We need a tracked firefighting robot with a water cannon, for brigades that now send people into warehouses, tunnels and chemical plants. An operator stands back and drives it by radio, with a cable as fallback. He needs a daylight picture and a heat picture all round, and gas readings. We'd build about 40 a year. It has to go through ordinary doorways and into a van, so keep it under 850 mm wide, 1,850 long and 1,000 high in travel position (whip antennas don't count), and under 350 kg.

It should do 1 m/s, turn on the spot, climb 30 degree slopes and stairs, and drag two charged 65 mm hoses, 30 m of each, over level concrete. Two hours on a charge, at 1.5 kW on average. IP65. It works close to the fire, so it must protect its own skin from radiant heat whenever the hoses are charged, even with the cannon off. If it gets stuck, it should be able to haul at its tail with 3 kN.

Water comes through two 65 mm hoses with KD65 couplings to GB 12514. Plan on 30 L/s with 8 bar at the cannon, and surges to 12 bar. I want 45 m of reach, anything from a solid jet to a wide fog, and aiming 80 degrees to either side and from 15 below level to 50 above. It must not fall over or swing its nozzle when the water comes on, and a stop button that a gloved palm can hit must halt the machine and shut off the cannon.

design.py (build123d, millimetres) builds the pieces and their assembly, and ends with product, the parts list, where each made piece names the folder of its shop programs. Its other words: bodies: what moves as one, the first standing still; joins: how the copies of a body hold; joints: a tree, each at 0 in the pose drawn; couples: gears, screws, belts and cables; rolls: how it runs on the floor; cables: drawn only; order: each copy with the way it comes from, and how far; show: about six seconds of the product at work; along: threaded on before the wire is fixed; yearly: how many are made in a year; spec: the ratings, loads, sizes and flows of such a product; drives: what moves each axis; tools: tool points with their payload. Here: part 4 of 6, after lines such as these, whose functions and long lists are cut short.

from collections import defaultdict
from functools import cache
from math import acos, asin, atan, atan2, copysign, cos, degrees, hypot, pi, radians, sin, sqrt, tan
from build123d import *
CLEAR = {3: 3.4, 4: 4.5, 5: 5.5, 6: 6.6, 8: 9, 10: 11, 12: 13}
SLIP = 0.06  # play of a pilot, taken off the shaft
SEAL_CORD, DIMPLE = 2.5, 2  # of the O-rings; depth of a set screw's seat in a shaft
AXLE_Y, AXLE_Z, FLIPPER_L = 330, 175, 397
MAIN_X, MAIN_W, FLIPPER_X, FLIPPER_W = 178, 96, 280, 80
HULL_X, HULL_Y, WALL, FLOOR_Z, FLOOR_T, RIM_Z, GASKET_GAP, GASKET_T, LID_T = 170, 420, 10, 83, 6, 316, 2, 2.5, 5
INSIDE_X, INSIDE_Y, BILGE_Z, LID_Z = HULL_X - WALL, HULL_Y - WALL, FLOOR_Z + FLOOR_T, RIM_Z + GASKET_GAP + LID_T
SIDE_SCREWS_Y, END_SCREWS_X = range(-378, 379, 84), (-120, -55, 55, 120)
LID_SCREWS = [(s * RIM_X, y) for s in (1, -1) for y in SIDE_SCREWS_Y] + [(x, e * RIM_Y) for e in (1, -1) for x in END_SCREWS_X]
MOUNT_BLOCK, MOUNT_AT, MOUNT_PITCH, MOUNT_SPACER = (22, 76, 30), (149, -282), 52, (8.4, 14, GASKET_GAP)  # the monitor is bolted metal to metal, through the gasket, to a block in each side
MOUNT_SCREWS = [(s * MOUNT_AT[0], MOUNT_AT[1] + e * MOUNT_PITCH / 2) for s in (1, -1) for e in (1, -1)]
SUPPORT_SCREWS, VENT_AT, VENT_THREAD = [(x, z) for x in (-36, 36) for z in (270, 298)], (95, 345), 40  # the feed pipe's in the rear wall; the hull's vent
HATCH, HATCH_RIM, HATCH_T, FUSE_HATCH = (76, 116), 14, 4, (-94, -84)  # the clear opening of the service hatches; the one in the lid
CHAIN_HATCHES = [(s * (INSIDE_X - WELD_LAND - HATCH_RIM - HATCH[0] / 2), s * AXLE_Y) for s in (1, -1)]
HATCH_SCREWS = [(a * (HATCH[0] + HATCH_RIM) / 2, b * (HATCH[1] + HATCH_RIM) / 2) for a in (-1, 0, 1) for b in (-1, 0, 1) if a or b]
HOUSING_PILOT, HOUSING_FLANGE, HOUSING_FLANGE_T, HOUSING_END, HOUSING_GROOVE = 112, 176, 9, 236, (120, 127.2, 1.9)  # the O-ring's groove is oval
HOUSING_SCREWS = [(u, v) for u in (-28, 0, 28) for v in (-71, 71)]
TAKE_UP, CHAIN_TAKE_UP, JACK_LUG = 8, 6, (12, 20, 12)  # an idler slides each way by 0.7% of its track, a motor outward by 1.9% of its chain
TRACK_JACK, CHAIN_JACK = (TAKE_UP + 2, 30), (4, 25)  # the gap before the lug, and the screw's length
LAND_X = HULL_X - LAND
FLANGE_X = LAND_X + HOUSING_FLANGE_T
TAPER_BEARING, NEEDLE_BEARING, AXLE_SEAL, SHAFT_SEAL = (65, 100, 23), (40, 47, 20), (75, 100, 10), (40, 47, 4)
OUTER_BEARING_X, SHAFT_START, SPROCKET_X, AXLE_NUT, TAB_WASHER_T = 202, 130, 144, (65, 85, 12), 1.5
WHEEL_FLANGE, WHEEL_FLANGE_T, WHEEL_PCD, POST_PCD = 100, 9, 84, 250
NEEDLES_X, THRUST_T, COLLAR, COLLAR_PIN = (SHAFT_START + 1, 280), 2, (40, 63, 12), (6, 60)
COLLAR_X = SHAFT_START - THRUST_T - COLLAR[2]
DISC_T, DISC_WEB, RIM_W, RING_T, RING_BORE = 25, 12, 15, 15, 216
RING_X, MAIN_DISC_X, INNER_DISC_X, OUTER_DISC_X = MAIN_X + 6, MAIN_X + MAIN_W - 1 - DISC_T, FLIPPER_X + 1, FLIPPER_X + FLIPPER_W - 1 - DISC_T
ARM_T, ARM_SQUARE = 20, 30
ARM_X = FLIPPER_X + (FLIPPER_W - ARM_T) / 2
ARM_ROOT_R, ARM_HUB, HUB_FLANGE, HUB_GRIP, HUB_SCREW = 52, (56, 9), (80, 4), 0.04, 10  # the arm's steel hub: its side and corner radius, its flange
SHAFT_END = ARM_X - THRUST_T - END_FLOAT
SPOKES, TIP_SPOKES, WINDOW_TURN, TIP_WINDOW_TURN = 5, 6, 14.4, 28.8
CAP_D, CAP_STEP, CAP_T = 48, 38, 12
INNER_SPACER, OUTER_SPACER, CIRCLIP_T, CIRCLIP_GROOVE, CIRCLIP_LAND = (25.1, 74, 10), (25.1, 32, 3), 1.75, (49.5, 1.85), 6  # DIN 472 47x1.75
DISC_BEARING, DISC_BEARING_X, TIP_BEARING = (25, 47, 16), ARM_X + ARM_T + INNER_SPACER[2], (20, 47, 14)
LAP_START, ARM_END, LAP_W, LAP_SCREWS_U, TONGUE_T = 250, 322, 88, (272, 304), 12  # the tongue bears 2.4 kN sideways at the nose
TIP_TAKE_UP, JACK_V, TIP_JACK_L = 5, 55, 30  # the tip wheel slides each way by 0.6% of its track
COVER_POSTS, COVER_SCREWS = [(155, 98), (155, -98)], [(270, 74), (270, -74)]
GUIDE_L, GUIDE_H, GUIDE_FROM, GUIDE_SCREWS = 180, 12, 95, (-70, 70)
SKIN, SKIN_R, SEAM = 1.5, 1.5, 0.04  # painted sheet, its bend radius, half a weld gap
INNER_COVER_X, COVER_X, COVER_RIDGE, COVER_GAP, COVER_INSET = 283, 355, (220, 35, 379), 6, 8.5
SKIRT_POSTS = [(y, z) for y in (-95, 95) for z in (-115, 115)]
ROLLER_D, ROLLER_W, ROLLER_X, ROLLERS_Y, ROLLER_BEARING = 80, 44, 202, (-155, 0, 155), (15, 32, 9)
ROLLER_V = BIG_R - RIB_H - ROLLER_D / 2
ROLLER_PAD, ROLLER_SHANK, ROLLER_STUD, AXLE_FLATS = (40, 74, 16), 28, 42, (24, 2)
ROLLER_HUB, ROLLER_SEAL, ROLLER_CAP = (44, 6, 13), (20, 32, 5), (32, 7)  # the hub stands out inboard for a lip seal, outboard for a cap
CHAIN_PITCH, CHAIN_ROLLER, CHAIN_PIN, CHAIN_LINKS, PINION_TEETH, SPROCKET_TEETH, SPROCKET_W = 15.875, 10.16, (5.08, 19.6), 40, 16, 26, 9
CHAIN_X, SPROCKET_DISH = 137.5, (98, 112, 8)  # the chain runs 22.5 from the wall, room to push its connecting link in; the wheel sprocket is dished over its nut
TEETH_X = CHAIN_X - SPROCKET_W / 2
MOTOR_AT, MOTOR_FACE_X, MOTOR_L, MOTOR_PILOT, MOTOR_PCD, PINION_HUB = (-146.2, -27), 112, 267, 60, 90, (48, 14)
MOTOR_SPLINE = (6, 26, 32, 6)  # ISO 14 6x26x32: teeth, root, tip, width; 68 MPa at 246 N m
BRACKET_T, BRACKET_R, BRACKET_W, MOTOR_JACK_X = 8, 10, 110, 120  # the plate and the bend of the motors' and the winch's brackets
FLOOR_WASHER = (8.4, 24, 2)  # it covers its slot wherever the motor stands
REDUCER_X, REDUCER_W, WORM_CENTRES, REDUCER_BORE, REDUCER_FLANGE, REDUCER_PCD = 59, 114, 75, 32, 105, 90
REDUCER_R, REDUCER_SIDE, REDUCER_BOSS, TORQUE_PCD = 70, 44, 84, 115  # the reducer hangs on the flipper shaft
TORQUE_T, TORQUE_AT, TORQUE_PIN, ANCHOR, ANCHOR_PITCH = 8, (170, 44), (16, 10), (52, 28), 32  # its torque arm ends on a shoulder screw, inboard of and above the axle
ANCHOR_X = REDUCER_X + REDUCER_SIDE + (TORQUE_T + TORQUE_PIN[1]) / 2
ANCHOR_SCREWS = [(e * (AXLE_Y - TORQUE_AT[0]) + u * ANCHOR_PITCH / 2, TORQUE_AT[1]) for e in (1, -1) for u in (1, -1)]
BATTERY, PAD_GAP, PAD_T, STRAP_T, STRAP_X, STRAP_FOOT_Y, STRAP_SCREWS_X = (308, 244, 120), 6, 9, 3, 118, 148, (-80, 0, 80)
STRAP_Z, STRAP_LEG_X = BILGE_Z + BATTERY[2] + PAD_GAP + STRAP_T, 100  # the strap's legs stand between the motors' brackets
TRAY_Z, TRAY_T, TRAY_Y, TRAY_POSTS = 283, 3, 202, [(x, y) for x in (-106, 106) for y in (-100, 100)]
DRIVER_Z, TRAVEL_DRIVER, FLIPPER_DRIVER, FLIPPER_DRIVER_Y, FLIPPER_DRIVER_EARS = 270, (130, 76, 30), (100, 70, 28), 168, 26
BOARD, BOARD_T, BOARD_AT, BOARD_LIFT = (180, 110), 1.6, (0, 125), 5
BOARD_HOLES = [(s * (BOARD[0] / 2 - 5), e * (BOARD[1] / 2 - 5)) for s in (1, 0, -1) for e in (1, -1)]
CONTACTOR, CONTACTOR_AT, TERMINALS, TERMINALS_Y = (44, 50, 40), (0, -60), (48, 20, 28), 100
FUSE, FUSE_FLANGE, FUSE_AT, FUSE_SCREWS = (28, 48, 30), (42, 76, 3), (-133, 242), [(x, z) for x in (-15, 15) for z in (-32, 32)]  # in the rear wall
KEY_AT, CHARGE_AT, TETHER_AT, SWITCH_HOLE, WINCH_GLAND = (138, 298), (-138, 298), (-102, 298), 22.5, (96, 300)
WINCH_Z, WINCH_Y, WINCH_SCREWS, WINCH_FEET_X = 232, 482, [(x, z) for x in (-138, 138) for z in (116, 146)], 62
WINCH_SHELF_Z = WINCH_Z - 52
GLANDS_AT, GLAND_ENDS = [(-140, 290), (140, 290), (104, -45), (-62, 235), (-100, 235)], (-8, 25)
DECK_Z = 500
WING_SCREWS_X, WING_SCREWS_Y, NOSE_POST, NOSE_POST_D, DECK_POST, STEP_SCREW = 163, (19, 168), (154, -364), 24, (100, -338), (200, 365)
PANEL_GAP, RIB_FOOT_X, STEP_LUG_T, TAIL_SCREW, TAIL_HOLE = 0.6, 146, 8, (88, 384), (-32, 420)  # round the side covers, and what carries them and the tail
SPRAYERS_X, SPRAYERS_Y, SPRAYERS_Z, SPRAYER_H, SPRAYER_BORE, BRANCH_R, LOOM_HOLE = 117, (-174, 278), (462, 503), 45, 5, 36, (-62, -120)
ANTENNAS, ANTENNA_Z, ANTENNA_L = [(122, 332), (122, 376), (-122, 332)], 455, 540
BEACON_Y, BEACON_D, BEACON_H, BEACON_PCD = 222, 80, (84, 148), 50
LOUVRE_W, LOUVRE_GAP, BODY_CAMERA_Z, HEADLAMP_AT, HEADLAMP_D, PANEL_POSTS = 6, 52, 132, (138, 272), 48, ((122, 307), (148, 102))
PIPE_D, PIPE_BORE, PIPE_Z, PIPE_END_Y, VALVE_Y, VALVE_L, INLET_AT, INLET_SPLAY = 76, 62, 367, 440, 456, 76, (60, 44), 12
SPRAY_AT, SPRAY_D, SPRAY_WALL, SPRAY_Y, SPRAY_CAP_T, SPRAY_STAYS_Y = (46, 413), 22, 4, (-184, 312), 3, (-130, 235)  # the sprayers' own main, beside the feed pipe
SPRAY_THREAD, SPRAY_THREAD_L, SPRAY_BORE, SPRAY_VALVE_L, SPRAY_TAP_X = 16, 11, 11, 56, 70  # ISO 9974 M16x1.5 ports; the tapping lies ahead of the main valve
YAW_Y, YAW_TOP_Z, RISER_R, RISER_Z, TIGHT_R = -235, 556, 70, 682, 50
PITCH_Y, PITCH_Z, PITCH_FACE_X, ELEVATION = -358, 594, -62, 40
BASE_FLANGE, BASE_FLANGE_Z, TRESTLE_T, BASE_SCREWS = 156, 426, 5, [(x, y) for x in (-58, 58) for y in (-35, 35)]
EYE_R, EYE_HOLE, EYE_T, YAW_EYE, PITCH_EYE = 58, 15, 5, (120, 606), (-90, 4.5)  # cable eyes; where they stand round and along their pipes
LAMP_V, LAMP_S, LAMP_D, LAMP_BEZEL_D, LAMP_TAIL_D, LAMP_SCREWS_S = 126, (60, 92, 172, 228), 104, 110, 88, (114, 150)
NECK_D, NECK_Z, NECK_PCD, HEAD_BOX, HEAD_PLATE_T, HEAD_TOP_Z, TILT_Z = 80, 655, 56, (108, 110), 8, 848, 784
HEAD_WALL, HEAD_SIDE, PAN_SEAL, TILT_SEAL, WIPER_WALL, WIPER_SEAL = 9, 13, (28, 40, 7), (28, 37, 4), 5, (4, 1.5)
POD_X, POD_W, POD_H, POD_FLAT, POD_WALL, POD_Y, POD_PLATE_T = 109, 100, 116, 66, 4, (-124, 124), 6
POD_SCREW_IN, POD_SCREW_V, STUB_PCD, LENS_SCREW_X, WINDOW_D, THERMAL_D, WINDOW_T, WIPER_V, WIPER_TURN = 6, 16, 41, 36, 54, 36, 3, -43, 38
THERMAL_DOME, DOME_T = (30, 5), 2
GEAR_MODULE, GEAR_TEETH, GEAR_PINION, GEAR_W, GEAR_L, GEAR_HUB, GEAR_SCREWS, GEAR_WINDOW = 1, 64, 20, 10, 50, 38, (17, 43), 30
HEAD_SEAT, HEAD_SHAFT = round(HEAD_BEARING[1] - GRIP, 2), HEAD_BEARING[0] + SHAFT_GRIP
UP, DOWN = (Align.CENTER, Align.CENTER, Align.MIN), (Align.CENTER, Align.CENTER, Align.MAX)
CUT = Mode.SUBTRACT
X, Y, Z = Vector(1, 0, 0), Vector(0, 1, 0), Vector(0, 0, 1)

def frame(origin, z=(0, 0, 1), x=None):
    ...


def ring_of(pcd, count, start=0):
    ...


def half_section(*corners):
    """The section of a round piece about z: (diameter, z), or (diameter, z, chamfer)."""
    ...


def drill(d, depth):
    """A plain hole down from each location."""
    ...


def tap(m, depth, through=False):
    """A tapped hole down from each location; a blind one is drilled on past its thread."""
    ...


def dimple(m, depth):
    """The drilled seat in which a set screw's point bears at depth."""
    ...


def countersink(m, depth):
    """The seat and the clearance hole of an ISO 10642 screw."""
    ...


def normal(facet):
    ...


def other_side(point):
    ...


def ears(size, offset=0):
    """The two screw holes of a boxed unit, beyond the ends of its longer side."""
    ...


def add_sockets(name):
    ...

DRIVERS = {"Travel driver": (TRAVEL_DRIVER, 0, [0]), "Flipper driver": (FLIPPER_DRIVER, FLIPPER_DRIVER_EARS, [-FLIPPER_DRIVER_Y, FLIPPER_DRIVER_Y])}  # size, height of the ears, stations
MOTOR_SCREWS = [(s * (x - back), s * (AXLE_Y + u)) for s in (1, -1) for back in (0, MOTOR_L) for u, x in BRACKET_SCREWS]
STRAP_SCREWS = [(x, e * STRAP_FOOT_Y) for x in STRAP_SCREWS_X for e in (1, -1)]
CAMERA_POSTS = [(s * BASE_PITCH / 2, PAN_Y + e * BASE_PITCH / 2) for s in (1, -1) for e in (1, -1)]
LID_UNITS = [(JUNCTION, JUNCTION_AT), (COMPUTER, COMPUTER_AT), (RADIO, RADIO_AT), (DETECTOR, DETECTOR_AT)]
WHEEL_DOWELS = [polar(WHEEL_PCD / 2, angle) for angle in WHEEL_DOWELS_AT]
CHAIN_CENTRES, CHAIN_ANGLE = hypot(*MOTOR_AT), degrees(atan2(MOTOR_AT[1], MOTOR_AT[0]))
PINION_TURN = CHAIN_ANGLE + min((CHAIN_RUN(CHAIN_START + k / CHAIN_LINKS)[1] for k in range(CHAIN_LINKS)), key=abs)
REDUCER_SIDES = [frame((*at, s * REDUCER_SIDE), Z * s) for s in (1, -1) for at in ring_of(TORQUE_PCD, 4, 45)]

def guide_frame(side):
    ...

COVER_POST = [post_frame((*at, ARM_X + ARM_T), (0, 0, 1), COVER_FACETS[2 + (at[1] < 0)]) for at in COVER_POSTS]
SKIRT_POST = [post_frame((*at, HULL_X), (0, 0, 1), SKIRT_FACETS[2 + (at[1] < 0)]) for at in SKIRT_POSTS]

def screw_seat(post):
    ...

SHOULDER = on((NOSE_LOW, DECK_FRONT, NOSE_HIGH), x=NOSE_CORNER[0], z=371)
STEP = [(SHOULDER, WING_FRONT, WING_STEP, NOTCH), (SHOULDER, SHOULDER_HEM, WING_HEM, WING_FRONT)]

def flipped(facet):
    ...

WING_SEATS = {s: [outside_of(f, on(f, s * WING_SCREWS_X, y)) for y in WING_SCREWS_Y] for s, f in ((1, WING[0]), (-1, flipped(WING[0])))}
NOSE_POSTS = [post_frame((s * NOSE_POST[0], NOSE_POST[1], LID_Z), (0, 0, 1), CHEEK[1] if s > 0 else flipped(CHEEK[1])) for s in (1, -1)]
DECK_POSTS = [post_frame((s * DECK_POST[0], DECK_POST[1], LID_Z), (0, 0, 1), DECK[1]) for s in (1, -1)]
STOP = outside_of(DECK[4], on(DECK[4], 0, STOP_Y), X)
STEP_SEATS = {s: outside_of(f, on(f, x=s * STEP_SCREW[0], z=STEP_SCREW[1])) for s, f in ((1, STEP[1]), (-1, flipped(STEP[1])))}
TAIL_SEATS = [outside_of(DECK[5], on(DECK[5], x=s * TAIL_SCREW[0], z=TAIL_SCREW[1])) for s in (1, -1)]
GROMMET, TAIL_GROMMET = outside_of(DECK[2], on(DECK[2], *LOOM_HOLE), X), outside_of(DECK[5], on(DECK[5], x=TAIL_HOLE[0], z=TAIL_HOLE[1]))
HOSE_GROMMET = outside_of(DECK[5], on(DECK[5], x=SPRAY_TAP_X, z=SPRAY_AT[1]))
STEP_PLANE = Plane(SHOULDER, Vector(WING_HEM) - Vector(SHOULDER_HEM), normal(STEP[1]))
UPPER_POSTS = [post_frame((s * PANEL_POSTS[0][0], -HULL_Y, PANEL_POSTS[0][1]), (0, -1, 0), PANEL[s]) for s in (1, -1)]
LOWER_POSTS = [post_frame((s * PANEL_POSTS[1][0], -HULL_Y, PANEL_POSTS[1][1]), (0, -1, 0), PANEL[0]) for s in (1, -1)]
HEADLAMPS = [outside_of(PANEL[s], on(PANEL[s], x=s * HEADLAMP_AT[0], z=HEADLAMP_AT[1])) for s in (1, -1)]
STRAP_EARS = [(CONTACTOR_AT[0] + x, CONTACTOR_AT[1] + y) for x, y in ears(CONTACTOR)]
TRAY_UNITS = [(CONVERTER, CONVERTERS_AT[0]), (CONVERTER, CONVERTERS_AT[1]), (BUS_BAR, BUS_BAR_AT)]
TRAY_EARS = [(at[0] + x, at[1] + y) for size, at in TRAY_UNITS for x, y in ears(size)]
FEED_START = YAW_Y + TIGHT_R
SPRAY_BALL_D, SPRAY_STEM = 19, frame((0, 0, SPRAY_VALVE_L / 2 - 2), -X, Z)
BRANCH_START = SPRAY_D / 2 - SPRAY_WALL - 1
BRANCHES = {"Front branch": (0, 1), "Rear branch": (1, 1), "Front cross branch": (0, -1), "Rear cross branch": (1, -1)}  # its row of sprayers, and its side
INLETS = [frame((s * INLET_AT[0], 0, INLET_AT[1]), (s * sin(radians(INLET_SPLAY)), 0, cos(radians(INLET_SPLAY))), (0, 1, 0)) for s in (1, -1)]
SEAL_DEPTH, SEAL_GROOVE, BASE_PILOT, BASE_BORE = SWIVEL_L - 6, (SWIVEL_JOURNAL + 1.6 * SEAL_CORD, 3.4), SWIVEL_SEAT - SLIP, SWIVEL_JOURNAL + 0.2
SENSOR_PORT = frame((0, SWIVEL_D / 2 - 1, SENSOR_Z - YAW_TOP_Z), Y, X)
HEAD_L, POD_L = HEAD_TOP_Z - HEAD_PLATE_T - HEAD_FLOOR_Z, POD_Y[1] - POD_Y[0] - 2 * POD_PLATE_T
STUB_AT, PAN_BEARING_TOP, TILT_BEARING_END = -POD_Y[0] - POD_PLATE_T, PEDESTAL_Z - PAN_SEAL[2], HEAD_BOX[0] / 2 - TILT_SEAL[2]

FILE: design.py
def make_tilt_stub():
    """z is the distance from the pan axis."""
    shaft, wall, pod = HEAD_SHAFT, HEAD_BOX[0] / 2, POD_X - POD_W / 2
    with BuildPart() as part:
        revolve(half_section((14, 7), (shaft, 7, 0.8), (shaft, TILT_BEARING_END), (TILT_SEAL[0], TILT_BEARING_END, 0.3), (TILT_SEAL[0], wall + 1), (54, wall + 1), (54, pod), (20, pod), (20, pod + POD_WALL, 0.5), (14, pod + POD_WALL)), Axis.Z)
        with Locations(*[frame((*at, wall + 1), (0, 0, -1)) for at in ring_of(STUB_PCD, 4, 45)]):
            countersink(4, 4)
        with Locations(*[frame((0, s * shaft / 2, GEAR_WINDOW - GEAR_SCREWS[0]), Y * s) for s in (1, -1)]):
            dimple(5, DIMPLE)  # one for the left side, one for the right
    return part.part


def pod_outline(inset=0):
    x, flat, crown = POD_W / 2 - inset, POD_FLAT / 2 - inset / 2, POD_H / 2 - inset
    with BuildSketch() as sketch:
        with BuildLine():
            for s in (1, -1):
                Line((s * x, -flat), (s * x, flat))
                ThreePointArc((x, s * flat), (0, s * crown), (-x, s * flat))
        make_face()
        fillet(vertices(), 9 - inset)
    return sketch.sketch


def pod_section():
    with BuildSketch() as sketch:
        add(pod_outline())
        add(pod_outline(POD_WALL), mode=CUT)
    return sketch.sketch


def make_pod():
    """A camera's housing, along z; the head is on -x."""
    with BuildPart() as part:
        extrude(pod_section(), amount=POD_L)
        with Locations(frame((-POD_W / 2, 0, STUB_AT), (-1, 0, 0), (0, 0, 1))):
            drill(20.1, POD_WALL)
            with Locations(*ring_of(STUB_PCD, 4, 45)):
                tap(4, POD_WALL, through=True)
        with Locations(*[frame((-POD_W / 2, s * POD_SCREW_V, z), (-1, 0, 0)) for s in (1, -1) for z in (POD_SCREW_IN, POD_L - POD_SCREW_IN)]):
            drill(CLEAR[4], POD_WALL)
    return part.part


@cache
def make_pod_back():
    with BuildPart() as part:
        extrude(pod_outline(), amount=-POD_PLATE_T)
        extrude(pod_outline(POD_WALL + 0.15), amount=2 * POD_SCREW_IN)
        with Locations(*[frame((POD_WALL + 0.15 - POD_W / 2, s * POD_SCREW_V, POD_SCREW_IN), (-1, 0, 0)) for s in (1, -1)]):
            tap(4, 7)
    return part.part


def pod_front(window):
    with BuildPart() as part:
        add(make_pod_back())
        with Locations((0, 0, 2 * POD_SCREW_IN)):
            drill(window, 2 * POD_SCREW_IN + POD_PLATE_T)
            with Locations((LENS_SCREW_X, 0), (-LENS_SCREW_X, 0)):
                tap(3, 8)
        with Locations((0, 0, WINDOW_T - POD_PLATE_T)):
            drill(window + 6.5, WINDOW_T)  # the window lies flush
    return part.part


def make_zoom_front():
    with BuildPart() as part:
        add(pod_front(WINDOW_D))
        with Locations((0, WIPER_V, 2 * POD_SCREW_IN)):
            drill(14.1, 2 * POD_SCREW_IN + POD_PLATE_T - WIPER_WALL)
            drill(WIPER_SEAL[0] + 1.6 * WIPER_SEAL[1], 2 * POD_SCREW_IN + POD_PLATE_T - WIPER_WALL + 2)  # the motor's face shuts the O-ring in
            drill(WIPER_SEAL[0] + 0.2, 2 * POD_SCREW_IN + POD_PLATE_T)
    return part.part


def make_thermal_front():
    return pod_front(THERMAL_D)


def make_window(d):
    with BuildPart() as part:
        Cylinder(d / 2 + 3, WINDOW_T, align=UP)
    return part.part


def make_thermal_window():
    """Domed towards -z. Its faces are concentric, which leaves 2.6 dioptres; the camera is focused through it."""
    wide, high = THERMAL_DOME
    radius = (wide ** 2 / 4 + high ** 2) / 2 / high
    with BuildPart() as part:
        with Locations((0, 0, radius - high)):
            Sphere(radius)
        split(bisect_by=Plane.XY, keep=Keep.BOTTOM)
        add(make_window(THERMAL_D))
        with Locations((0, 0, radius - high)):
            Sphere(radius - DOME_T, mode=CUT)
    return part.part


def make_camera(name, size, lens):
    """Its flange is z = 0, its lens looks along -z."""
    with BuildPart() as part:
        Box(*size, align=UP)
        with BuildSketch():
            SlotOverall(2 * LENS_SCREW_X + 10, 14)
            with Locations((LENS_SCREW_X, 0), (-LENS_SCREW_X, 0)):
                Circle(CLEAR[3] / 2, mode=CUT)
        extrude(amount=3)
        Cylinder(lens / 2, 11, align=DOWN)
        add_sockets(name)
    return part.part


def make_wiper_motor():
    with BuildPart() as part:
        revolve(half_section((0, 44), (14, 44), (14, 0), (4.05, 0), (4.05, 10), (0, 10)), Axis.Z)
    return part.part


def make_wiper():
    """The sprung arm and its blade, whose lip lies on the window."""
    with BuildPart() as part:
        with Locations((0, 0, -7)):
            Cylinder(5, 4.6, align=UP)
            with Locations((0, 41)):
                Box(4, 82, 3, align=UP)
            with Locations((0, 50)):
                Box(7, 64, 3.6, align=UP)
                Box(1.5, 64, 5, align=UP)
        add(make_wiper_shaft(), mode=CUT)
    return part.part


def make_wiper_shaft():
    with BuildPart() as part:
        with Locations((0, 0, -7)):
            Cylinder(2, 15 + WIPER_WALL, align=UP)
            with Locations((0, 2)):
                Box(4, 1, 5, align=UP, mode=CUT)  # flat for the arm
    return part.part


# ---------------------------------------------------------------- where each copy sits, and the order of assembly
# Every screw without a lock nut goes in with medium threadlocker, every thread of the waterway with pipe sealant. The feet over the floor's slots
# and the plates of the camera head and the lamp are bedded in sealant. Neither is drawn, nor, for the most part, listed as a join
places, bodies, joins, order = defaultdict(list), defaultdict(list, hull=[]), [], []
joints, couples, drives, screw_sizes = [], [], [], {}
HERE = Location()


def numbers(vector):
    return [round(v, 4) + 0 for v in vector]


def axis_of(at):
    return at.z_axis.direction


def copy(name, at, body="hull"):
    places[name].append(at)
    bodies[body].append(label := f"{name}-{len(places[name])}")
    return label


def placed(label):
    name, _, number = label.rpartition("-")
    return places[name][int(number) - 1]


def put(steps, labels, *moves, **words):
    """One step. moves: the way out of its place, as vectors."""
    step = {"put": [labels] if isinstance(labels, str) else list(labels), **words}
    if len(moves) == 1:
        step |= {"from": numbers(moves[0].normalized()), "travel": round(moves[0].length, 1)}
    elif moves:
        step["path"] = [numbers(move) for move in moves]
    steps.append(step)
    return labels


def fit(steps, name, place, body="hull", *moves, **words):
    return put(steps, copy(name, place, body), *moves, **words)


def group(steps, name, inner, *moves):
    steps.append({"group": name, "steps": inner})
    put(steps, "@" + name, *moves)


def screws(steps, kind, m, length, seats, body="hull", *onward):
    """Screws whose heads bear at seats; those that go in the same way share a step. onward: further moves out of a tight place."""
    screw_sizes[name := f"{kind} M{m}x{length}"] = (kind, m, length)
    ways, labels = defaultdict(list), []
    for seat in seats:
        labels.append(copy(name, seat, body))
        ways[tuple(numbers(axis_of(seat)))].append(labels[-1])
    for way, some in ways.items():
        put(steps, some, Vector(way) * (length + 4), *onward)
    return labels


def bearing(steps, name, at, outer_body, inner_body, move, housing=None):
    """Both rings in one step; the outer one is pressed into its housing."""
    outer, inner = copy(f"{name} outer ring", at, outer_body), copy(f"{name} inner ring", at, inner_body)
    put(steps, [outer, inner], move)
    if housing:
        joins.append([outer, housing, "press"])
    return outer, inner


def weld(steps, name, at, to, body="hull", *moves):
    label = fit(steps, name, at, body, *moves)
    joins.extend([label, other, "weld"] for other in to)
    return label


def clinch(steps, m, seats, sheet):
    """Nuts pressed into a sheet; each stands along the z of its seat."""
    labels = put(steps, [copy(f"Clinch nut M{m}", seat) for seat in seats], axis_of(seats[0]) * 10)
    joins.extend([label, sheet, "press"] for label in labels)


def circlip(steps, at, body, housing):
    """It lies under at, and comes from there."""
    joins.append([fit(steps, "Circlip", at * up(-CIRCLIP_T), body, axis_of(at) * -20), housing, "snap"])


def hinge(name, parent, at, way=1, **words):
    joints.append({"name": name, "type": "hinge", "on": parent, "moves": name, "at": numbers(at.position), "axis": numbers(axis_of(at) * way), **words})


def drive(joint, by, rated, peak, speed, brake=False):
    drives.append({"joint": joint, "by": list(by), "rated": rated, "peak": peak, "speed": speed, "brake": brake})


def up(z):
    return Pos(0, 0, z)


FLIP = Rot(180, 0, 0)
SIDE_NAME, END_NAME = {1: "left", -1: "right"}, {1: "rear", -1: "front"}
CORNERS = [(s, e) for s in (1, -1) for e in (-1, 1)]


def side_frame(s):
    return frame((0, 0, AXLE_Z), (s, 0, 0), (0, s, 0))


def corner_frame(s, e):
    return frame((0, e * AXLE_Y, AXLE_Z), (s, 0, 0), (0, e, 0))


def corner_name(s, e):
    return f"{SIDE_NAME[s]} {END_NAME[e]}"


def motor_frame(s):
    return corner_frame(s, s) * Pos(*MOTOR_AT, MOTOR_FACE_X)


def reducer_frame(s, e):
    return frame((s * REDUCER_X, e * AXLE_Y, AXLE_Z), (-e, 0, 0), (0, -e, 0))


def flipper_motor_frame(s, e):
    return frame((s * REDUCER_X, e * (AXLE_Y - REDUCER_FLANGE), AXLE_Z + WORM_CENTRES), (0, -e, 0), (0, 0, -s * e))


def unit(steps, name, size, at, kind="Cap screw"):
    """A boxed unit and the two screws through its ears."""
    label = fit(steps, name, at, "hull", axis_of(at) * 60)
    screws(steps, kind, 4, 8, [at * Pos(x, y, 3) for x, y in ears(size)], "hull", axis_of(at) * 150)
    return label


def track_jack(s):
    """Its screw pushes the idler's cartridge outward, and with it the flipper and its drive. It is reached behind the skirt."""
    return side_frame(s) * Pos(HOUSING_FLANGE / 2 + TRACK_JACK[0] + JACK_LUG[1] / 2 - AXLE_Y, 0, HULL_X) * Rot(0, 0, -90)


def chain_jack(s):
    """Its screw pushes the motor's bracket away from the axle."""
    return Rot(0, 0, 90 - 90 * s) * Pos(MOTOR_JACK_X, AXLE_Y + MOTOR_AT[0] + BRACKET_W / 2 + CHAIN_JACK[0] + JACK_LUG[1] / 2, BILGE_Z)


def jack_screw(lug, gap, length, *onward):
    screws(order, "Set screw", 6, length, [lug * frame((0, length - gap - JACK_LUG[1] / 2, JACK_LUG[2] / 2), Y)], "hull", *onward)


def fit_hatch(steps, at):
    """at: the outer face of the plate."""
    fit(steps, "Hatch gasket", at, "hull", axis_of(at) * 20)
    fit(steps, "Hatch", at * up(GASKET_GAP), "hull", axis_of(at) * 20)
    screws(steps, "Sealing screw", 4, 12, [at * Pos(*p, GASKET_GAP + HATCH_T) for p in HATCH_SCREWS])


def weld_hull():
    """The welded tub lies on one side and then on the other on the mill, which faces the lands and bores the axles' seats; then it stands on its keels, and the rim is faced."""
    floor = fit(order, "Floor", up(FLOOR_Z))
    plates = {s: weld(order, "Side plate", side_frame(s) * up(INSIDE_X), [floor], "hull", X * s * 50) for s in (1, -1)}
    walls = {e: weld(order, f"{END_NAME[e].title()} wall", frame((0, e * INSIDE_Y, 0), (0, e, 0), (-e, 0, 0)), [floor, *plates.values()], "hull", Y * e * 50) for e in (1, -1)}
    for s in (1, -1):
        for y in ROLLERS_Y:
            weld(order, "Roller pad", side_frame(s) * Pos(y, -ROLLER_V, HULL_X), [plates[s]], "hull", X * s * 50)
        weld(order, "Jack lug", track_jack(s), [plates[s]], "hull", X * s * 50)
        weld(order, "Jack lug", chain_jack(s), [floor], "hull", Z * 260)
        weld(order, "Mount block", Pos(s * MOUNT_AT[0], MOUNT_AT[1], RIM_Z), [plates[s]], "hull", Z * 50)
    for name, posts in (("Upper panel post", UPPER_POSTS), ("Lower panel post", LOWER_POSTS)):
        for place, _, _ in posts:
            weld(order, name, place, [walls[-1]], "hull", Y * -50)
    for s in (1, -1):
        put(order, [copy("Skirt post", side_frame(s) * place) for place, _, _ in SKIRT_POST], X * s * 50)
        for way in (1, -1):  # the lower posts stand on the keel, under the floor
            screws(order, "Sealing screw", 6, 25, [side_frame(s) * Pos(*p, INSIDE_X) * FLIP for p in SKIRT_POSTS if p[1] * way > 0], "hull", Z * way * 60)
    return plates


def fit_axle(s, e):
    """The cartridge of one corner. The left rear and the right front one carry the chain sprockets."""
    at, out, wheel, steps, shaft_steps = corner_frame(s, e), X * s, f"{corner_name(s, e)} wheel", [], []
    housing = fit(steps, "Axle housing", at)
    _, outer_cone = bearing(steps, "Axle bearing", at * up(OUTER_BEARING_X), "hull", wheel, out * 50, housing)
    joins.append([fit(steps, "Axle seal", at * up(HOUSING_END - AXLE_SEAL[2]), "hull", out * 30), housing, "press"])
    shaft = fit(shaft_steps, "Wheel shaft", at, wheel)
    for name, x, way in (("Needle bearing", NEEDLES_X[0], -40), ("Needle bearing", NEEDLES_X[1], 40), ("Shaft seal", SHAFT_END - SHAFT_SEAL[2] - 1, 20)):
        joins.append([fit(shaft_steps, name, at * up(x), wheel, out * way), shaft, "press"])
    dowels = put(shaft_steps, [copy("Wheel dowel", at * Pos(*p, MAIN_DISC_X - WHEEL_FLANGE_T), wheel) for p in WHEEL_DOWELS], out * 30)
    group(steps, f"{wheel} shaft", shaft_steps, out * 130)  # a tubular anvil backs the outer cone through the empty inner seat
    _, inner_cone = bearing(steps, "Axle bearing", at * up(INSIDE_X), "hull", wheel, out * -60, housing)  # the ram bears on both rings; the flanges of shaft and housing lie on the anvil
    joins.extend([other, shaft, "press"] for other in (outer_cone, inner_cone, *dowels))
    fit(steps, "Cartridge seal", at * up(LAND_X + HOUSING_GROOVE[2] / 2), "hull", out * -50)
    group(order, f"{corner_name(s, e)} cartridge", steps, out * 60)
    screws(order, "Sealing screw", 8, 18, [at * Pos(*p, FLANGE_X) for p in HOUSING_SCREWS])
    sprocket = fit(order, "Wheel sprocket" if s == e else "Axle spacer", at * up(SPROCKET_X), wheel, out * -40, Z * 260)
    if s != e:
        jack_screw(track_jack(s), *TRACK_JACK)
    fit(order, "Tab washer", at * up(SPROCKET_X - TAB_WASHER_T), wheel, out * -30, Z * 260)
    fit(order, "Axle nut", at * up(SPROCKET_X - TAB_WASHER_T - AXLE_NUT[2]), wheel, out * -30, Z * 260)  # sets the bearings' play
    hinge(wheel, "hull", at * up(MAIN_X + MAIN_W / 2), s)
    return sprocket


def fit_travel_drive(s):
    at, out, name, steps = motor_frame(s), X * s, f"{SIDE_NAME[s]} motor", []
    turned = at * Rot(0, 0, PINION_TURN)
    case, output = put(steps, [copy("Travel motor", at), copy("Travel motor shaft", turned, name)])
    fit(steps, "Motor bracket", at, "hull", out * 50)
    screws(steps, "Countersunk screw", 8, 20, [at * Pos(*p, BRACKET_T) for p in ring_of(MOTOR_PCD, 4, 45)])  # they hold 320 N m by friction, against 246; the pilot takes the chain's pull
    fit(steps, "Motor bracket", at * up(-MOTOR_L), "hull", out * -50)
    seat = turned * up(TEETH_X + SPROCKET_W - MOTOR_FACE_X) * Rot(0, 180, 0)
    pinion = fit(steps, "Motor sprocket", seat, name, out * 40)
    screws(steps, "Set screw", 5, 8, [seat * frame((0, (MOTOR_SPLINE[2] - SLIP) / 2 + 8, -PINION_HUB[1] / 2), Y)], name)
    group(order, f"{SIDE_NAME[s]} travel drive", steps, Z * 20, out * 3, Z * 240)
    seats = [Pos(x, y, FLOOR_Z) * FLIP for x, y in MOTOR_SCREWS if y * s > 0]
    put(order, [copy("Floor washer", seat) for seat in seats], Z * -20)
    screws(order, "Sealing screw", 8, 16, [seat * up(FLOOR_WASHER[2]) for seat in seats])
    jack_screw(chain_jack(s), *CHAIN_JACK, out * -40, Z * 240)
    hinge(name, "hull", at, s)
    drive(f"{corner_name(s, s)} wheel", (case, output), 175, 400, 440, True)
    return pinion


def fit_chain(s, pinion, sprocket):
    chain = fit(order, "Chain", corner_frame(s, s) * up(CHAIN_X) * Rot(0, 0, CHAIN_ANGLE), in_place="threaded")  # its connecting link goes in from the wall's side, and its clip lies inboard
    couples.append({"follows": f"{SIDE_NAME[s]} motor", "drive": f"{corner_name(s, s)} wheel", "between": [pinion, sprocket], "belt": chain})


def driver_frame(s, y):
    return frame((s * INSIDE_X, y, DRIVER_Z), (-s, 0, 0), (0, -s, 0))


def fit_battery(plates):
    """Pads on the hull's sides and under the strap hold it; the strap's legs stop it fore and aft."""
    for s, plate in plates.items():
        joins.append([fit(order, "Battery pad", frame((s * INSIDE_X, 0, BILGE_Z + BATTERY[2] / 2), X * -s, Z), "hull", X * s * -20), plate, "glue"])
    fit(order, "Battery", up(BILGE_Z), "hull", Z * 260)
    steps = []
    strap = fit(steps, "Battery strap", up(BILGE_Z))
    clinch(steps, 6, [Pos(*p, BILGE_Z + STRAP_T) for p in STRAP_SCREWS], strap)
    for m, spots in ((5, TRAY_POSTS), (4, STRAP_EARS)):
        clinch(steps, m, [Pos(*p, STRAP_Z - STRAP_T) * FLIP for p in spots], strap)
    for x in (-65, 65):
        joins.append([fit(steps, "Battery pad", Pos(x, 0, STRAP_Z - STRAP_T - PAD_T), "hull", Z * -20), strap, "glue"])
    unit(steps, "Contactor", CONTACTOR, Pos(*CONTACTOR_AT, STRAP_Z))
    put(steps, [copy("Tray post", Pos(*p, STRAP_Z)) for p in TRAY_POSTS], Z * 20)
    group(order, "strap", steps, Z * 150, Z * 110)
    screws(order, "Sealing screw", 6, 14, [Pos(*p, FLOOR_Z) * FLIP for p in STRAP_SCREWS])


def fit_drivers(name):
    size, offset, stations = DRIVERS[name]
    for s in (1, -1):
        for y in stations:
            fit(order, name, at := driver_frame(s, y), "hull", Z * 100)
            screws(order, "Cap screw", 4, 8, [at * Pos(u, v, 3) for u, v in ears(size, offset)])


def fit_rear_wall():
    for name, (x, z) in (("Charging socket", CHARGE_AT), ("Key switch", KEY_AT), ("Tether socket", TETHER_AT)):
        fit(order, name, at := frame((x, HULL_Y, z), Y), "hull", Y * 60)
        fit(order, "Switch nut", at * up(-WALL - 5), "hull", Y * -45, Z * 100)
    fit(order, "Gland", frame((WINCH_GLAND[0], HULL_Y, WINCH_GLAND[1]), Y), "hull", Y * 20)
    fit(order, "Main fuse", at := frame((FUSE_AT[0], HULL_Y, FUSE_AT[1]), Y, -X), "hull", Y * 50)
    screws(order, "Sealing screw", 4, 8, [at * Pos(*p, FUSE_FLANGE[2]) for p in FUSE_SCREWS])


def fit_flipper_drive(s, e):
    """The flipper shaft, pushed in later, carries the reducer; nothing else locates it."""
    at, motor, name, steps = reducer_frame(s, e), flipper_motor_frame(s, e), f"{corner_name(s, e)} flipper", []
    _, wheel, worm = put(steps, [copy("Reducer case", at), copy("Reducer wheel", at, name), copy("Reducer worm", motor, f"{name} worm")])
    case, output = put(steps, [copy("Flipper motor", motor), copy("Flipper motor shaft", motor, f"{name} worm")], axis_of(motor) * 50)
    screws(steps, "Cap screw", 6, 18, [motor * Pos(*p, 8) for p in ring_of(REDUCER_PCD, 4, 45)])
    out, pin, arm = X * s, frame((s * ANCHOR_X, e * (AXLE_Y - TORQUE_AT[0]), AXLE_Z + TORQUE_AT[1]), X * s, Y), []
    fit(arm, "Torque arm", at * up(REDUCER_SIDE if s != e else -REDUCER_SIDE - TORQUE_T))
    fit(arm, "Torque anchor", pin, "hull", out * 20)
    fit(arm, "Shoulder screw", pin * up(-TORQUE_PIN[1]) * FLIP, "hull", out * -32)
    group(steps, f"{name} torque arm", arm, out * 40)
    screws(steps, "Cap screw", 8, 20, [at * seat * up(TORQUE_T) for seat in REDUCER_SIDES if axis_of(at * seat).dot(out) > 0])
    group(order, f"{name} drive", steps, Z * 260)
    screws(order, "Sealing screw", 8, 30, [frame((s * HULL_X, y, AXLE_Z + z), out) for y, z in ANCHOR_SCREWS if y * e > 0])
    hinge(name, "hull", corner_frame(s, e) * up(ARM_X + ARM_T / 2), s * e, range=[-90, 90])
    hinge(f"{name} worm", "hull", motor)
    couples.append({"follows": f"{name} worm", "drive": name, "ratio": 60, "between": [worm, wheel], "unit": True})
    drive(name, (case, output), 330, 600, 15, True)


def fit_roller(steps, s, name, at, axle):
    out, inner = X * s, []
    roller = fit(inner, "Roller", at, name)
    for z, way in ((0, -20), (ROLLER_W - ROLLER_BEARING[2], 20)):
        joins.append([bearing(inner, "Roller bearing", at * up(z), name, "hull", out * way, roller)[1], axle, "press"])
    joins.append([fit(inner, "Roller seal", at * up(-ROLLER_HUB[1]), name, out * -20), roller, "press"])
    group(steps, name, inner, out * 60)
    fit(steps, "Roller washer", at * up(ROLLER_W), "hull", out * 20)
    screws(steps, "Button screw", 6, 12, [at * up(ROLLER_W + 1.6)], "hull", out * 15)
    joins.append([fit(steps, "Roller cap", at * up(ROLLER_W + ROLLER_HUB[2] - ROLLER_CAP[1]), name, out * 20), roller, "press"])
    hinge(name, "hull", at, s)


def fit_main_track(s):
    """Both wheels are built up inside the track, and go on with it. The drive discs are bolted later, with the flippers' discs."""
    at, out, discs, steps = side_frame(s), X * s, {}, []
    for k, y in enumerate(ROLLERS_Y):
        low = at * Pos(y, -ROLLER_V, 0)
        axle = fit(order, "Roller axle", low * up(HULL_X + ROLLER_PAD[2]), "hull", out * 50)
        fit(order, "Lock nut M12", low * up(INSIDE_X) * FLIP, "hull", out * -30)
        fit_roller(order, s, f"{SIDE_NAME[s]} roller {k + 1}", low * up(ROLLER_X), axle)
    belt, posts = fit(steps, "Main track", at * Pos(-AXLE_Y, 0, MAIN_X + MAIN_W / 2)), ring_of(POST_PCD, SPOKES, 180 / SPOKES)
    for e in (-1, 1):
        here, wheel = corner_frame(s, e), f"{corner_name(s, e)} wheel"
        fit(steps, "Wheel ring", here * up(RING_X), wheel, out * -30)
        put(steps, [copy("Wheel post", here * Pos(*p, RING_X + RING_T), wheel) for p in posts], out * 80)
        discs[e] = fit(steps, "Drive disc", here * up(MAIN_DISC_X), wheel, out * 40)
        screws(steps, "Cap screw", 8, 75, [here * Pos(*p, MAIN_DISC_X + DISC_WEB) for p in posts], wheel)
    group(order, f"{SIDE_NAME[s]} track", steps, out * 150)
    couples.append({"follows": f"{corner_name(s, -s)} wheel", "drive": f"{corner_name(s, s)} wheel", "between": [discs[-s], discs[s]], "belt": belt})
    fit(order, "Skirt", at, "hull", out * 60)
    screws(order, "Button screw", 5, 8, [at * screw_seat(post) for post in SKIRT_POST])


def hub_cap(steps, at, body, shaft, name="Tip cap", screw=("Countersunk screw", 8, 25)):
    """Its screw goes in with threadlocker."""
    fit(steps, name, at, body, axis_of(at) * 20)
    joins.append([*screws(steps, *screw, [at * up(CAP_T)], body), shaft, "glue"])


def fit_flipper(s, e):
    at, out, corner = corner_frame(s, e), X * s, corner_name(s, e)
    wheel, flipper, tip, idler = (f"{corner} {what}" for what in ("wheel", "flipper", "tip wheel", "outer disc"))
    end, middle = at * Pos(FLIPPER_L, 0, 0), ARM_X + ARM_T / 2
    fit(order, "Disc spacer", at * up(MAIN_DISC_X + DISC_T), wheel, out * 50)
    disc = fit(order, "Drive disc", at * up(INNER_DISC_X), wheel, out * 40)
    screws(order, "Cap screw", 8, 60, [at * Pos(*p, INNER_DISC_X + DISC_T - 7) for p in ring_of(WHEEL_PCD, SPOKES, 180 / SPOKES)], wheel)
    fit(order, "Thrust washer", at * up(SHAFT_START - THRUST_T), flipper, Z * 180)
    collar = fit(order, "Shaft collar", at * up(COLLAR_X), flipper, Z * 180)
    steps, keyed = [], at * Rot(0, 0, 180)
    shaft = fit(steps, "Flipper shaft", keyed, flipper)
    joins.append([fit(steps, "Flipper key", keyed * Pos(REDUCER_BORE / 2 - 5, 0, REDUCER_X), flipper, Y * -e * 20), shaft, "press"])
    fit(steps, "Thrust washer", at * up(SHAFT_END), flipper, out * 70)
    group(order, f"{flipper} shaft", steps, out * 320)
    pin = fit(order, "Collar pin", frame((s * (COLLAR_X + COLLAR[2] / 2), e * AXLE_Y, AXLE_Z - COLLAR_PIN[1] / 2)), flipper, Z * 70)
    joins.extend([pin, other, "press"] for other in (collar, shaft))

    steps, carrier_steps = [], []
    arm = fit(steps, "Arm", at * up(ARM_X), flipper)
    joins.append([fit(steps, "Arm hub", at * up(ARM_X), flipper, out * -30), arm, "press"])
    for side in (1, -1):
        guide = at * up(ARM_X) * guide_frame(side)
        fit(steps, "Track guide", guide, flipper, axis_of(guide) * 20)
        screws(steps, "Button screw", 5, 14, [guide * Pos(d, 0, -6) for d in GUIDE_SCREWS], flipper)
    carrier = fit(carrier_steps, "Tip carrier", end * up(middle), flipper)
    rings = [bearing(carrier_steps, "Tip bearing", end * up(x), flipper, tip, out * -45, carrier)[1] for x in (middle, middle - TIP_BEARING[2])]
    circlip(carrier_steps, end * up(middle - TIP_BEARING[2]), flipper, carrier)
    axle = fit(carrier_steps, "Tip axle", end * up(FLIPPER_X + 1.5), tip, out * 70)
    joins.extend([ring, axle, "press"] for ring in rings)
    group(steps, f"{corner} carrier", carrier_steps, out * 70)
    screws(steps, "Sealing screw", 8, 25, [at * Pos(u, 0, middle + TONGUE_T) for u in LAP_SCREWS_U], flipper)
    screws(steps, "Set screw", 6, TIP_JACK_L, [at * frame((ARM_END + TIP_JACK_L, v, middle + TONGUE_T / 2), (1, 0, 0)) for v in (JACK_V, -JACK_V)], flipper)  # they tension the track
    phase = Rot(0, 0, TIP_WINDOW_TURN)
    inner_tip = fit(steps, "Tip disc", end * up(INNER_DISC_X + DISC_T) * phase * FLIP, tip, out * -40)
    hub_cap(steps, end * up(INNER_DISC_X) * FLIP, tip, axle)
    put(steps, [copy("Cover spacer", at * Pos(*p, INNER_COVER_X + SKIN), flipper) for p in COVER_POSTS + COVER_SCREWS], out * -30)
    fit(steps, "Inner cover", at * up(INNER_COVER_X), flipper, out * -30)
    put(steps, [copy("Cover post", at * place, flipper) for place, _, _ in COVER_POST], out * 30)
    for length, spots in ((40, COVER_SCREWS), (55, COVER_POSTS)):
        screws(steps, "Button screw", 5, length, [at * Pos(*p, INNER_COVER_X) * FLIP for p in spots], flipper)
    group(order, f"{corner} arm", steps, out * 110)

    belt = fit(order, "Flipper track", at * up(middle), flipper, out * 110)
    fit(order, "Inner hub spacer", at * up(ARM_X + ARM_T), flipper, out * 40)
    steps, face = [], OUTER_DISC_X + DISC_T
    outer = fit(steps, "Outer disc", at * up(OUTER_DISC_X) * Rot(0, 0, s * WINDOW_TURN + 90 - 90 * e), idler)
    joins.append([bearing(steps, "Disc bearing", at * up(DISC_BEARING_X), idler, flipper, out * -30, outer)[1], shaft, "press"])
    circlip(steps, at * up(DISC_BEARING_X), idler, outer)
    group(order, idler, steps, out * 40)
    fit(order, "Outer hub spacer", at * up(DISC_BEARING_X + DISC_BEARING[2]), flipper, out * 20)
    hub_cap(order, at * up(face), flipper, shaft, "Hub cap", ("Cap screw", HUB_SCREW, 30))
    outer_tip = fit(order, "Tip disc", end * up(OUTER_DISC_X) * phase, tip, out * 40)
    hub_cap(order, end * up(face), tip, axle)
    fit(order, "Outer cover", at, flipper, out * 40)
    screws(order, "Button screw", 5, 8, [at * screw_seat(post) for post in COVER_POST], flipper)
    hinge(tip, flipper, end * up(middle), s)
    hinge(idler, flipper, at * up(face), s)
    couples.append({"follows": tip, "drive": wheel, "between": [inner_tip, disc], "belt": belt})
    couples.append({"follows": idler, "drive": tip, "between": [outer, outer_tip], "belt": belt})


BOARD_Z = TRAY_Z + TRAY_T + BOARD_LIFT


def spray_frame(y):
    return frame((SPRAY_AT[0], y, SPRAY_AT[1]), Y, -X)

def close_hull():
    """All that follows stands on the lid. The battery is built in: it is charged in place, and its protection board trips before the main fuse.
    The main fuse pulls out of the rear wall, the branch fuses lie under the lid's hatch behind the right side cover, and the chains are oiled
    and tensioned through the floor's hatches, with the robot stood up on its flippers and propped. The lid comes off only for an overhaul."""
    steps = []
    tray = fit(steps, "Tray", up(TRAY_Z))
    joins.extend([stud, tray, "press"] for stud in put(steps, [copy("Clinch stud", Pos(*p, TRAY_Z)) for p in TRAY_EARS], Z * -15))
    for name, (_, at) in zip(("24 V converter", "12 V converter", "Bus bar"), TRAY_UNITS):
        fit(steps, name, Pos(*at, TRAY_Z + TRAY_T), "hull", Z * 60)
    put(steps, [copy("Nut M4", Pos(*p, TRAY_Z + TRAY_T + 3)) for p in TRAY_EARS], Z * 4.5)
    holes = [Pos(BOARD_AT[0] + x, BOARD_AT[1] + y) for x, y in BOARD_HOLES]
    put(steps, [copy("Board spacer", hole * up(TRAY_Z + TRAY_T)) for hole in holes], Z * 20)
    fit(steps, "Control board", Pos(*BOARD_AT, BOARD_Z), "hull", Z * 40)
    screws(steps, "Cap screw", 3, 10, [hole * up(BOARD_Z + BOARD_T) for hole in holes])
    group(order, "tray", steps, Z * 60)
    screws(order, "Cap screw", 5, 10, [Pos(*p, TRAY_Z + TRAY_T) for p in TRAY_POSTS])
    for at in CHAIN_HATCHES:
        fit_hatch(order, Pos(*at, FLOOR_Z) * FLIP)
    fit(order, "Lid gasket", up(RIM_Z), "hull", Z * 30)
    put(order, [copy("Mount spacer", Pos(*p, RIM_Z)) for p in MOUNT_SCREWS], Z * 10)
    steps = []
    lid = fit(steps, "Lid", up(LID_Z - LID_T))
    for k, s in enumerate((1, -1)):
        post = weld(steps, "Nose post", NOSE_POSTS[k][0], [lid], "hull", Z * 30)
        weld(steps, "Step lug", step_lug_frame(s), [post], "hull", X * s * 30)
        weld(steps, "Deck post", DECK_POSTS[k][0], [lid], "hull", Z * 30)
        weld(steps, "Tail lug", Pos(s * TAIL_SCREW[0], 0), [lid], "hull", Z * 30)
        for y in WING_SCREWS_Y:
            weld(steps, "Wing rib", Pos(0, y) * Rot(0, 0, 90 - 90 * s), [lid], "hull", Z * 30)
    put(steps, [copy("Camera post", Pos(*p, LID_Z)) for p in CAMERA_POSTS], Z * 30)
    screws(steps, "Sealing screw", 8, 20, [Pos(*p, LID_Z - LID_T) * FLIP for p in CAMERA_POSTS])
    put(steps, [copy("Gland", Pos(*p, LID_Z)) for p in GLANDS_AT], Z * 20)
    fit_hatch(steps, Pos(*FUSE_HATCH, LID_Z))
    fit(steps, "Vent", Pos(*VENT_AT, LID_Z), "hull", Z * 20)
    fit(steps, "Vent nut", Pos(*VENT_AT, LID_Z - LID_T - 5), "hull", Z * -15)
    for name, (size, at) in zip(("Junction box", "Computer", "Radio", "Gas detector"), LID_UNITS):
        unit(steps, name, size, Pos(*at, LID_Z), "Sealing screw")
    group(order, "lid", steps, Z * 40)
    under_bridge = [p for p in LID_SCREWS if p[1] == SIDE_SCREWS_Y[-1]]
    screws(order, "Button screw", 5, 16, [Pos(*p, LID_Z) for p in LID_SCREWS if p not in under_bridge])
    fit(order, "Monitor bracket", Pos(0, YAW_Y), "hull", Z * 30)
    screws(order, "Cap screw", 8, 30, [Pos(*p, LID_Z + TRESTLE_T) for p in MOUNT_SCREWS])

    steps = []
    base = fit(steps, "Yaw base", YAW)
    bend = weld(steps, "Tight elbow", frame((0, YAW_Y, PIPE_Z + TIGHT_R), X, -Z), [base], "hull", Z * -30)
    pipe = weld(steps, "Feed pipe", frame((0, FEED_START, PIPE_Z), Y, X), [bend], "hull", Y * 30)
    stays = [weld(steps, "Spray stay", frame((0, y, PIPE_Z), Y, (SPRAY_AT[0], 0, SPRAY_AT[1] - PIPE_Z)), [pipe], "hull", (X + Z) * 20) for y in SPRAY_STAYS_Y]
    main = weld(steps, "Spray pipe", spray_frame(SPRAY_Y[0]), stays, "hull", Y * 450)
    weld(steps, "Spray cap", spray_frame(SPRAY_Y[0]), [main], "hull", X * 60)
    for name, (k, s) in BRANCHES.items():
        weld(steps, name, frame((SPRAY_AT[0] + s * BRANCH_START, SPRAYERS_Y[k], SPRAY_AT[1]), Y * -s, X * s), [main], "hull", X * s * 20)
    weld(steps, "Pipe support", frame((0, HULL_Y, PIPE_Z), Y, -X), [pipe], "hull", Y * 40)
    weld(steps, "Pipe nipple", frame((0, PIPE_END_Y, PIPE_Z), Y, X), [pipe], "hull", Y * 30)
    valve = spray_frame(SPRAY_Y[1])
    by = put(steps, [copy("Spray valve", valve), copy("Spray ball", valve * SPRAY_STEM, "spray valve")], Y * 30)  # its outlet is a swivel nipple
    drive("spray valve", by, 2, 3, 30, True)  # no brake: its gear locks itself
    hinge("spray valve", "hull", valve * SPRAY_STEM, range=[0, 90])
    fit(steps, "Swivel seal", YAW * up(-SEAL_DEPTH), "hull", Z * 40)
    fit(steps, "Pressure sensor", YAW * SENSOR_PORT, "hull", Y * 20)
    group(order, "feed", steps, Z * 200)
    screws(order, "Cap screw", 8, 25, [Pos(x, YAW_Y + y, BASE_FLANGE_Z + 10) for x, y in BASE_SCREWS])
    put(order, [copy("Lock nut M8", Pos(x, YAW_Y + y, BASE_FLANGE_Z - TRESTLE_T) * FLIP) for x, y in BASE_SCREWS], Z * -15)
    screws(order, "Sealing screw", 8, 20, [frame((x, HULL_Y + WALL, z), Y) for x, z in SUPPORT_SCREWS])
    steps = []
    clinch(steps, 6, [Pos(*p, ANTENNA_Z - 3) * FLIP for p in ANTENNAS], fit(steps, "Antenna bridge", up(LID_Z)))
    group(order, "antenna bridge", steps, Z * 120)
    screws(order, "Button screw", 5, 20, [Pos(*p, LID_Z + 3) for p in under_bridge])


VALVE = frame((0, VALVE_Y, PIPE_Z), Y, -X)
BODY_CAMERA = frame((0, -HULL_Y, BODY_CAMERA_Z), -Y, X)


def step_lug_frame(s):
    if s > 0:
        return STEP_PLANE.location
    return frame(other_side(SHOULDER), -normal(flipped(STEP[1])), other_side(tuple(STEP_PLANE.x_dir))) * up(STEP_LUG_T)


def fit_side_cover(s):
    side, steps = SIDE_NAME[s].title(), []
    weld(steps, f"{side} step", HERE, [fit(steps, f"{side} wing", HERE)], "hull", Y * -40)
    group(order, f"{SIDE_NAME[s]} side cover", steps, Vector(s, 0, 1) * 60)
    screws(order, "Button screw", 5, 8, [*WING_SEATS[s], STEP_SEATS[s]])


def fit_shell():
    steps = []
    deck = fit(steps, "Deck", HERE)
    for s in (1, -1):
        side, away = SIDE_NAME[s].title(), Vector(s, 0, 1) * 40
        weld(steps, f"{side} flank", HERE, [deck], "hull", away)
        haunch = weld(steps, f"{side} haunch", HERE, [deck], "hull", Vector(s / 2, 0.5, 1) * 40)
        weld(steps, f"{side} tail", HERE, [deck, haunch], "hull", Vector(s / 2, 1, 0.3) * 40)
    beacon = Pos(0, BEACON_Y, DECK_Z)
    put(steps, [copy("Beacon base", beacon), copy("Beacon lens", beacon * up(BEACON_H[0]))], Z * 20)
    screws(steps, "Cap screw", 4, 10, [beacon * Pos(*p, -SKIN) * FLIP for p in ring_of(BEACON_PCD, 3, 90)])
    for at in (GROMMET, HOSE_GROMMET):
        joins.append([fit(steps, "Grommet", at, "hull", axis_of(at) * 20), deck, "snap"])
    fit(steps, "Stop button", STOP, "hull", axis_of(STOP) * 60)
    fit(steps, "Switch nut", STOP * up(-SKIN - 5), "hull", axis_of(STOP) * -50)
    group(order, "shell", steps, Z * 240)
    joins.append([fit(order, "Tail grommet", TAIL_GROMMET, "hull", Y * 20), deck, "snap"])
    screws(order, "Button screw", 5, 8, TAIL_SEATS)  # the camera's base clamps the deck's middle to its four posts
    steps = []
    nose = fit(steps, "Nose", HERE)
    for s in (1, -1):
        weld(steps, f"{SIDE_NAME[s].title()} cheek", HERE, [nose], "hull", Vector(s, 0, 1) * 40)
    group(order, "nose cover", steps, Z * 100)
    screws(order, "Button screw", 5, 8, [screw_seat(post) for post in NOSE_POSTS + DECK_POSTS])
    put(order, [copy("Sprayer", Pos(s * SPRAYERS_X, y, z)) for s in (1, -1) for y, z in zip(SPRAYERS_Y, SPRAYERS_Z)], Z * 40)
    put(order, [copy("Antenna", Pos(*p, ANTENNA_Z)) for p in ANTENNAS], Z * 70)
    fit(order, "Body camera", BODY_CAMERA, "hull", Y * -120)
    screws(order, "Cap screw", 4, 8, [BODY_CAMERA * Pos(x, 0, 3) for x in (-28, 28)])
    steps = []
    fit(steps, "Front panel", HERE)
    for seat in HEADLAMPS:
        fit(steps, "Headlamp", seat, "hull", axis_of(seat) * 40)
        fit(steps, "Headlamp nut", seat * up(-SKIN - 5), "hull", axis_of(seat) * -35)
    group(order, "front panel", steps, Y * -120)
    screws(order, "Button screw", 5, 8, [screw_seat(post) for post in UPPER_POSTS + LOWER_POSTS])

    # The valve and the collecting head are screwed on before the winch stands in their way
    stem = Pos(0, VALVE_Y + VALVE_L / 2, PIPE_Z)
    drive("valve", put(order, [copy("Valve", VALVE), copy("Valve disc", stem, "valve")], Y * 60), 30, 45, 15, True)  # no brake: its gear locks itself
    hinge("valve", "hull", stem, range=[0, 90])
    head = VALVE * up(VALVE_L)
    fit(order, "Collecting head", head, "hull", Y * 40)
    fit(order, "Spray hose", spray_frame(SPRAY_Y[1] + SPRAY_VALVE_L), in_place="threaded")  # through the tail's grommet
    for s in (1, -1):
        fit_side_cover(s)
    for inlet in INLETS:
        fit(order, "Hose coupling", head * inlet, "hull", axis_of(head * inlet) * 30)
    fit(order, "Winch bracket", Pos(0, HULL_Y), "hull", Y * 60)
    screws(order, "Sealing screw", 8, 18, [frame((x, HULL_Y + BRACKET_T, z), Y) for x, z in WINCH_SCREWS])
    drum = frame((0, WINCH_Y, WINCH_Z), X)
    drive("winch", put(order, [copy("Winch", Pos(0, WINCH_Y, WINCH_Z)), copy("Winch drum", drum, "winch")], Y * 140), 140, 200, 180, True)
    screws(order, "Cap screw", 8, 20, [Pos(x, WINCH_Y + y, WINCH_SHELF_Z - BRACKET_T) * FLIP for x in (-WINCH_FEET_X, WINCH_FEET_X) for y in (-26, 26)])
    hinge("winch", "hull", drum)


YAW = Pos(0, YAW_Y, YAW_TOP_Z)
PITCH = frame((PITCH_FACE_X, PITCH_Y, PITCH_Z), X, Z)
BARREL = frame((0, PITCH_Y, PITCH_Z), (0, -cos(radians(ELEVATION)), sin(radians(ELEVATION))), X)
LAMP = BARREL * Pos(0, LAMP_V, 0)
RISER_EYE, BARREL_EYE = Pos(0, YAW_Y, YAW_EYE[1]) * Rot(0, 0, YAW_EYE[0]), PITCH * up(PITCH_EYE[1]) * Rot(0, 0, PITCH_EYE[0])
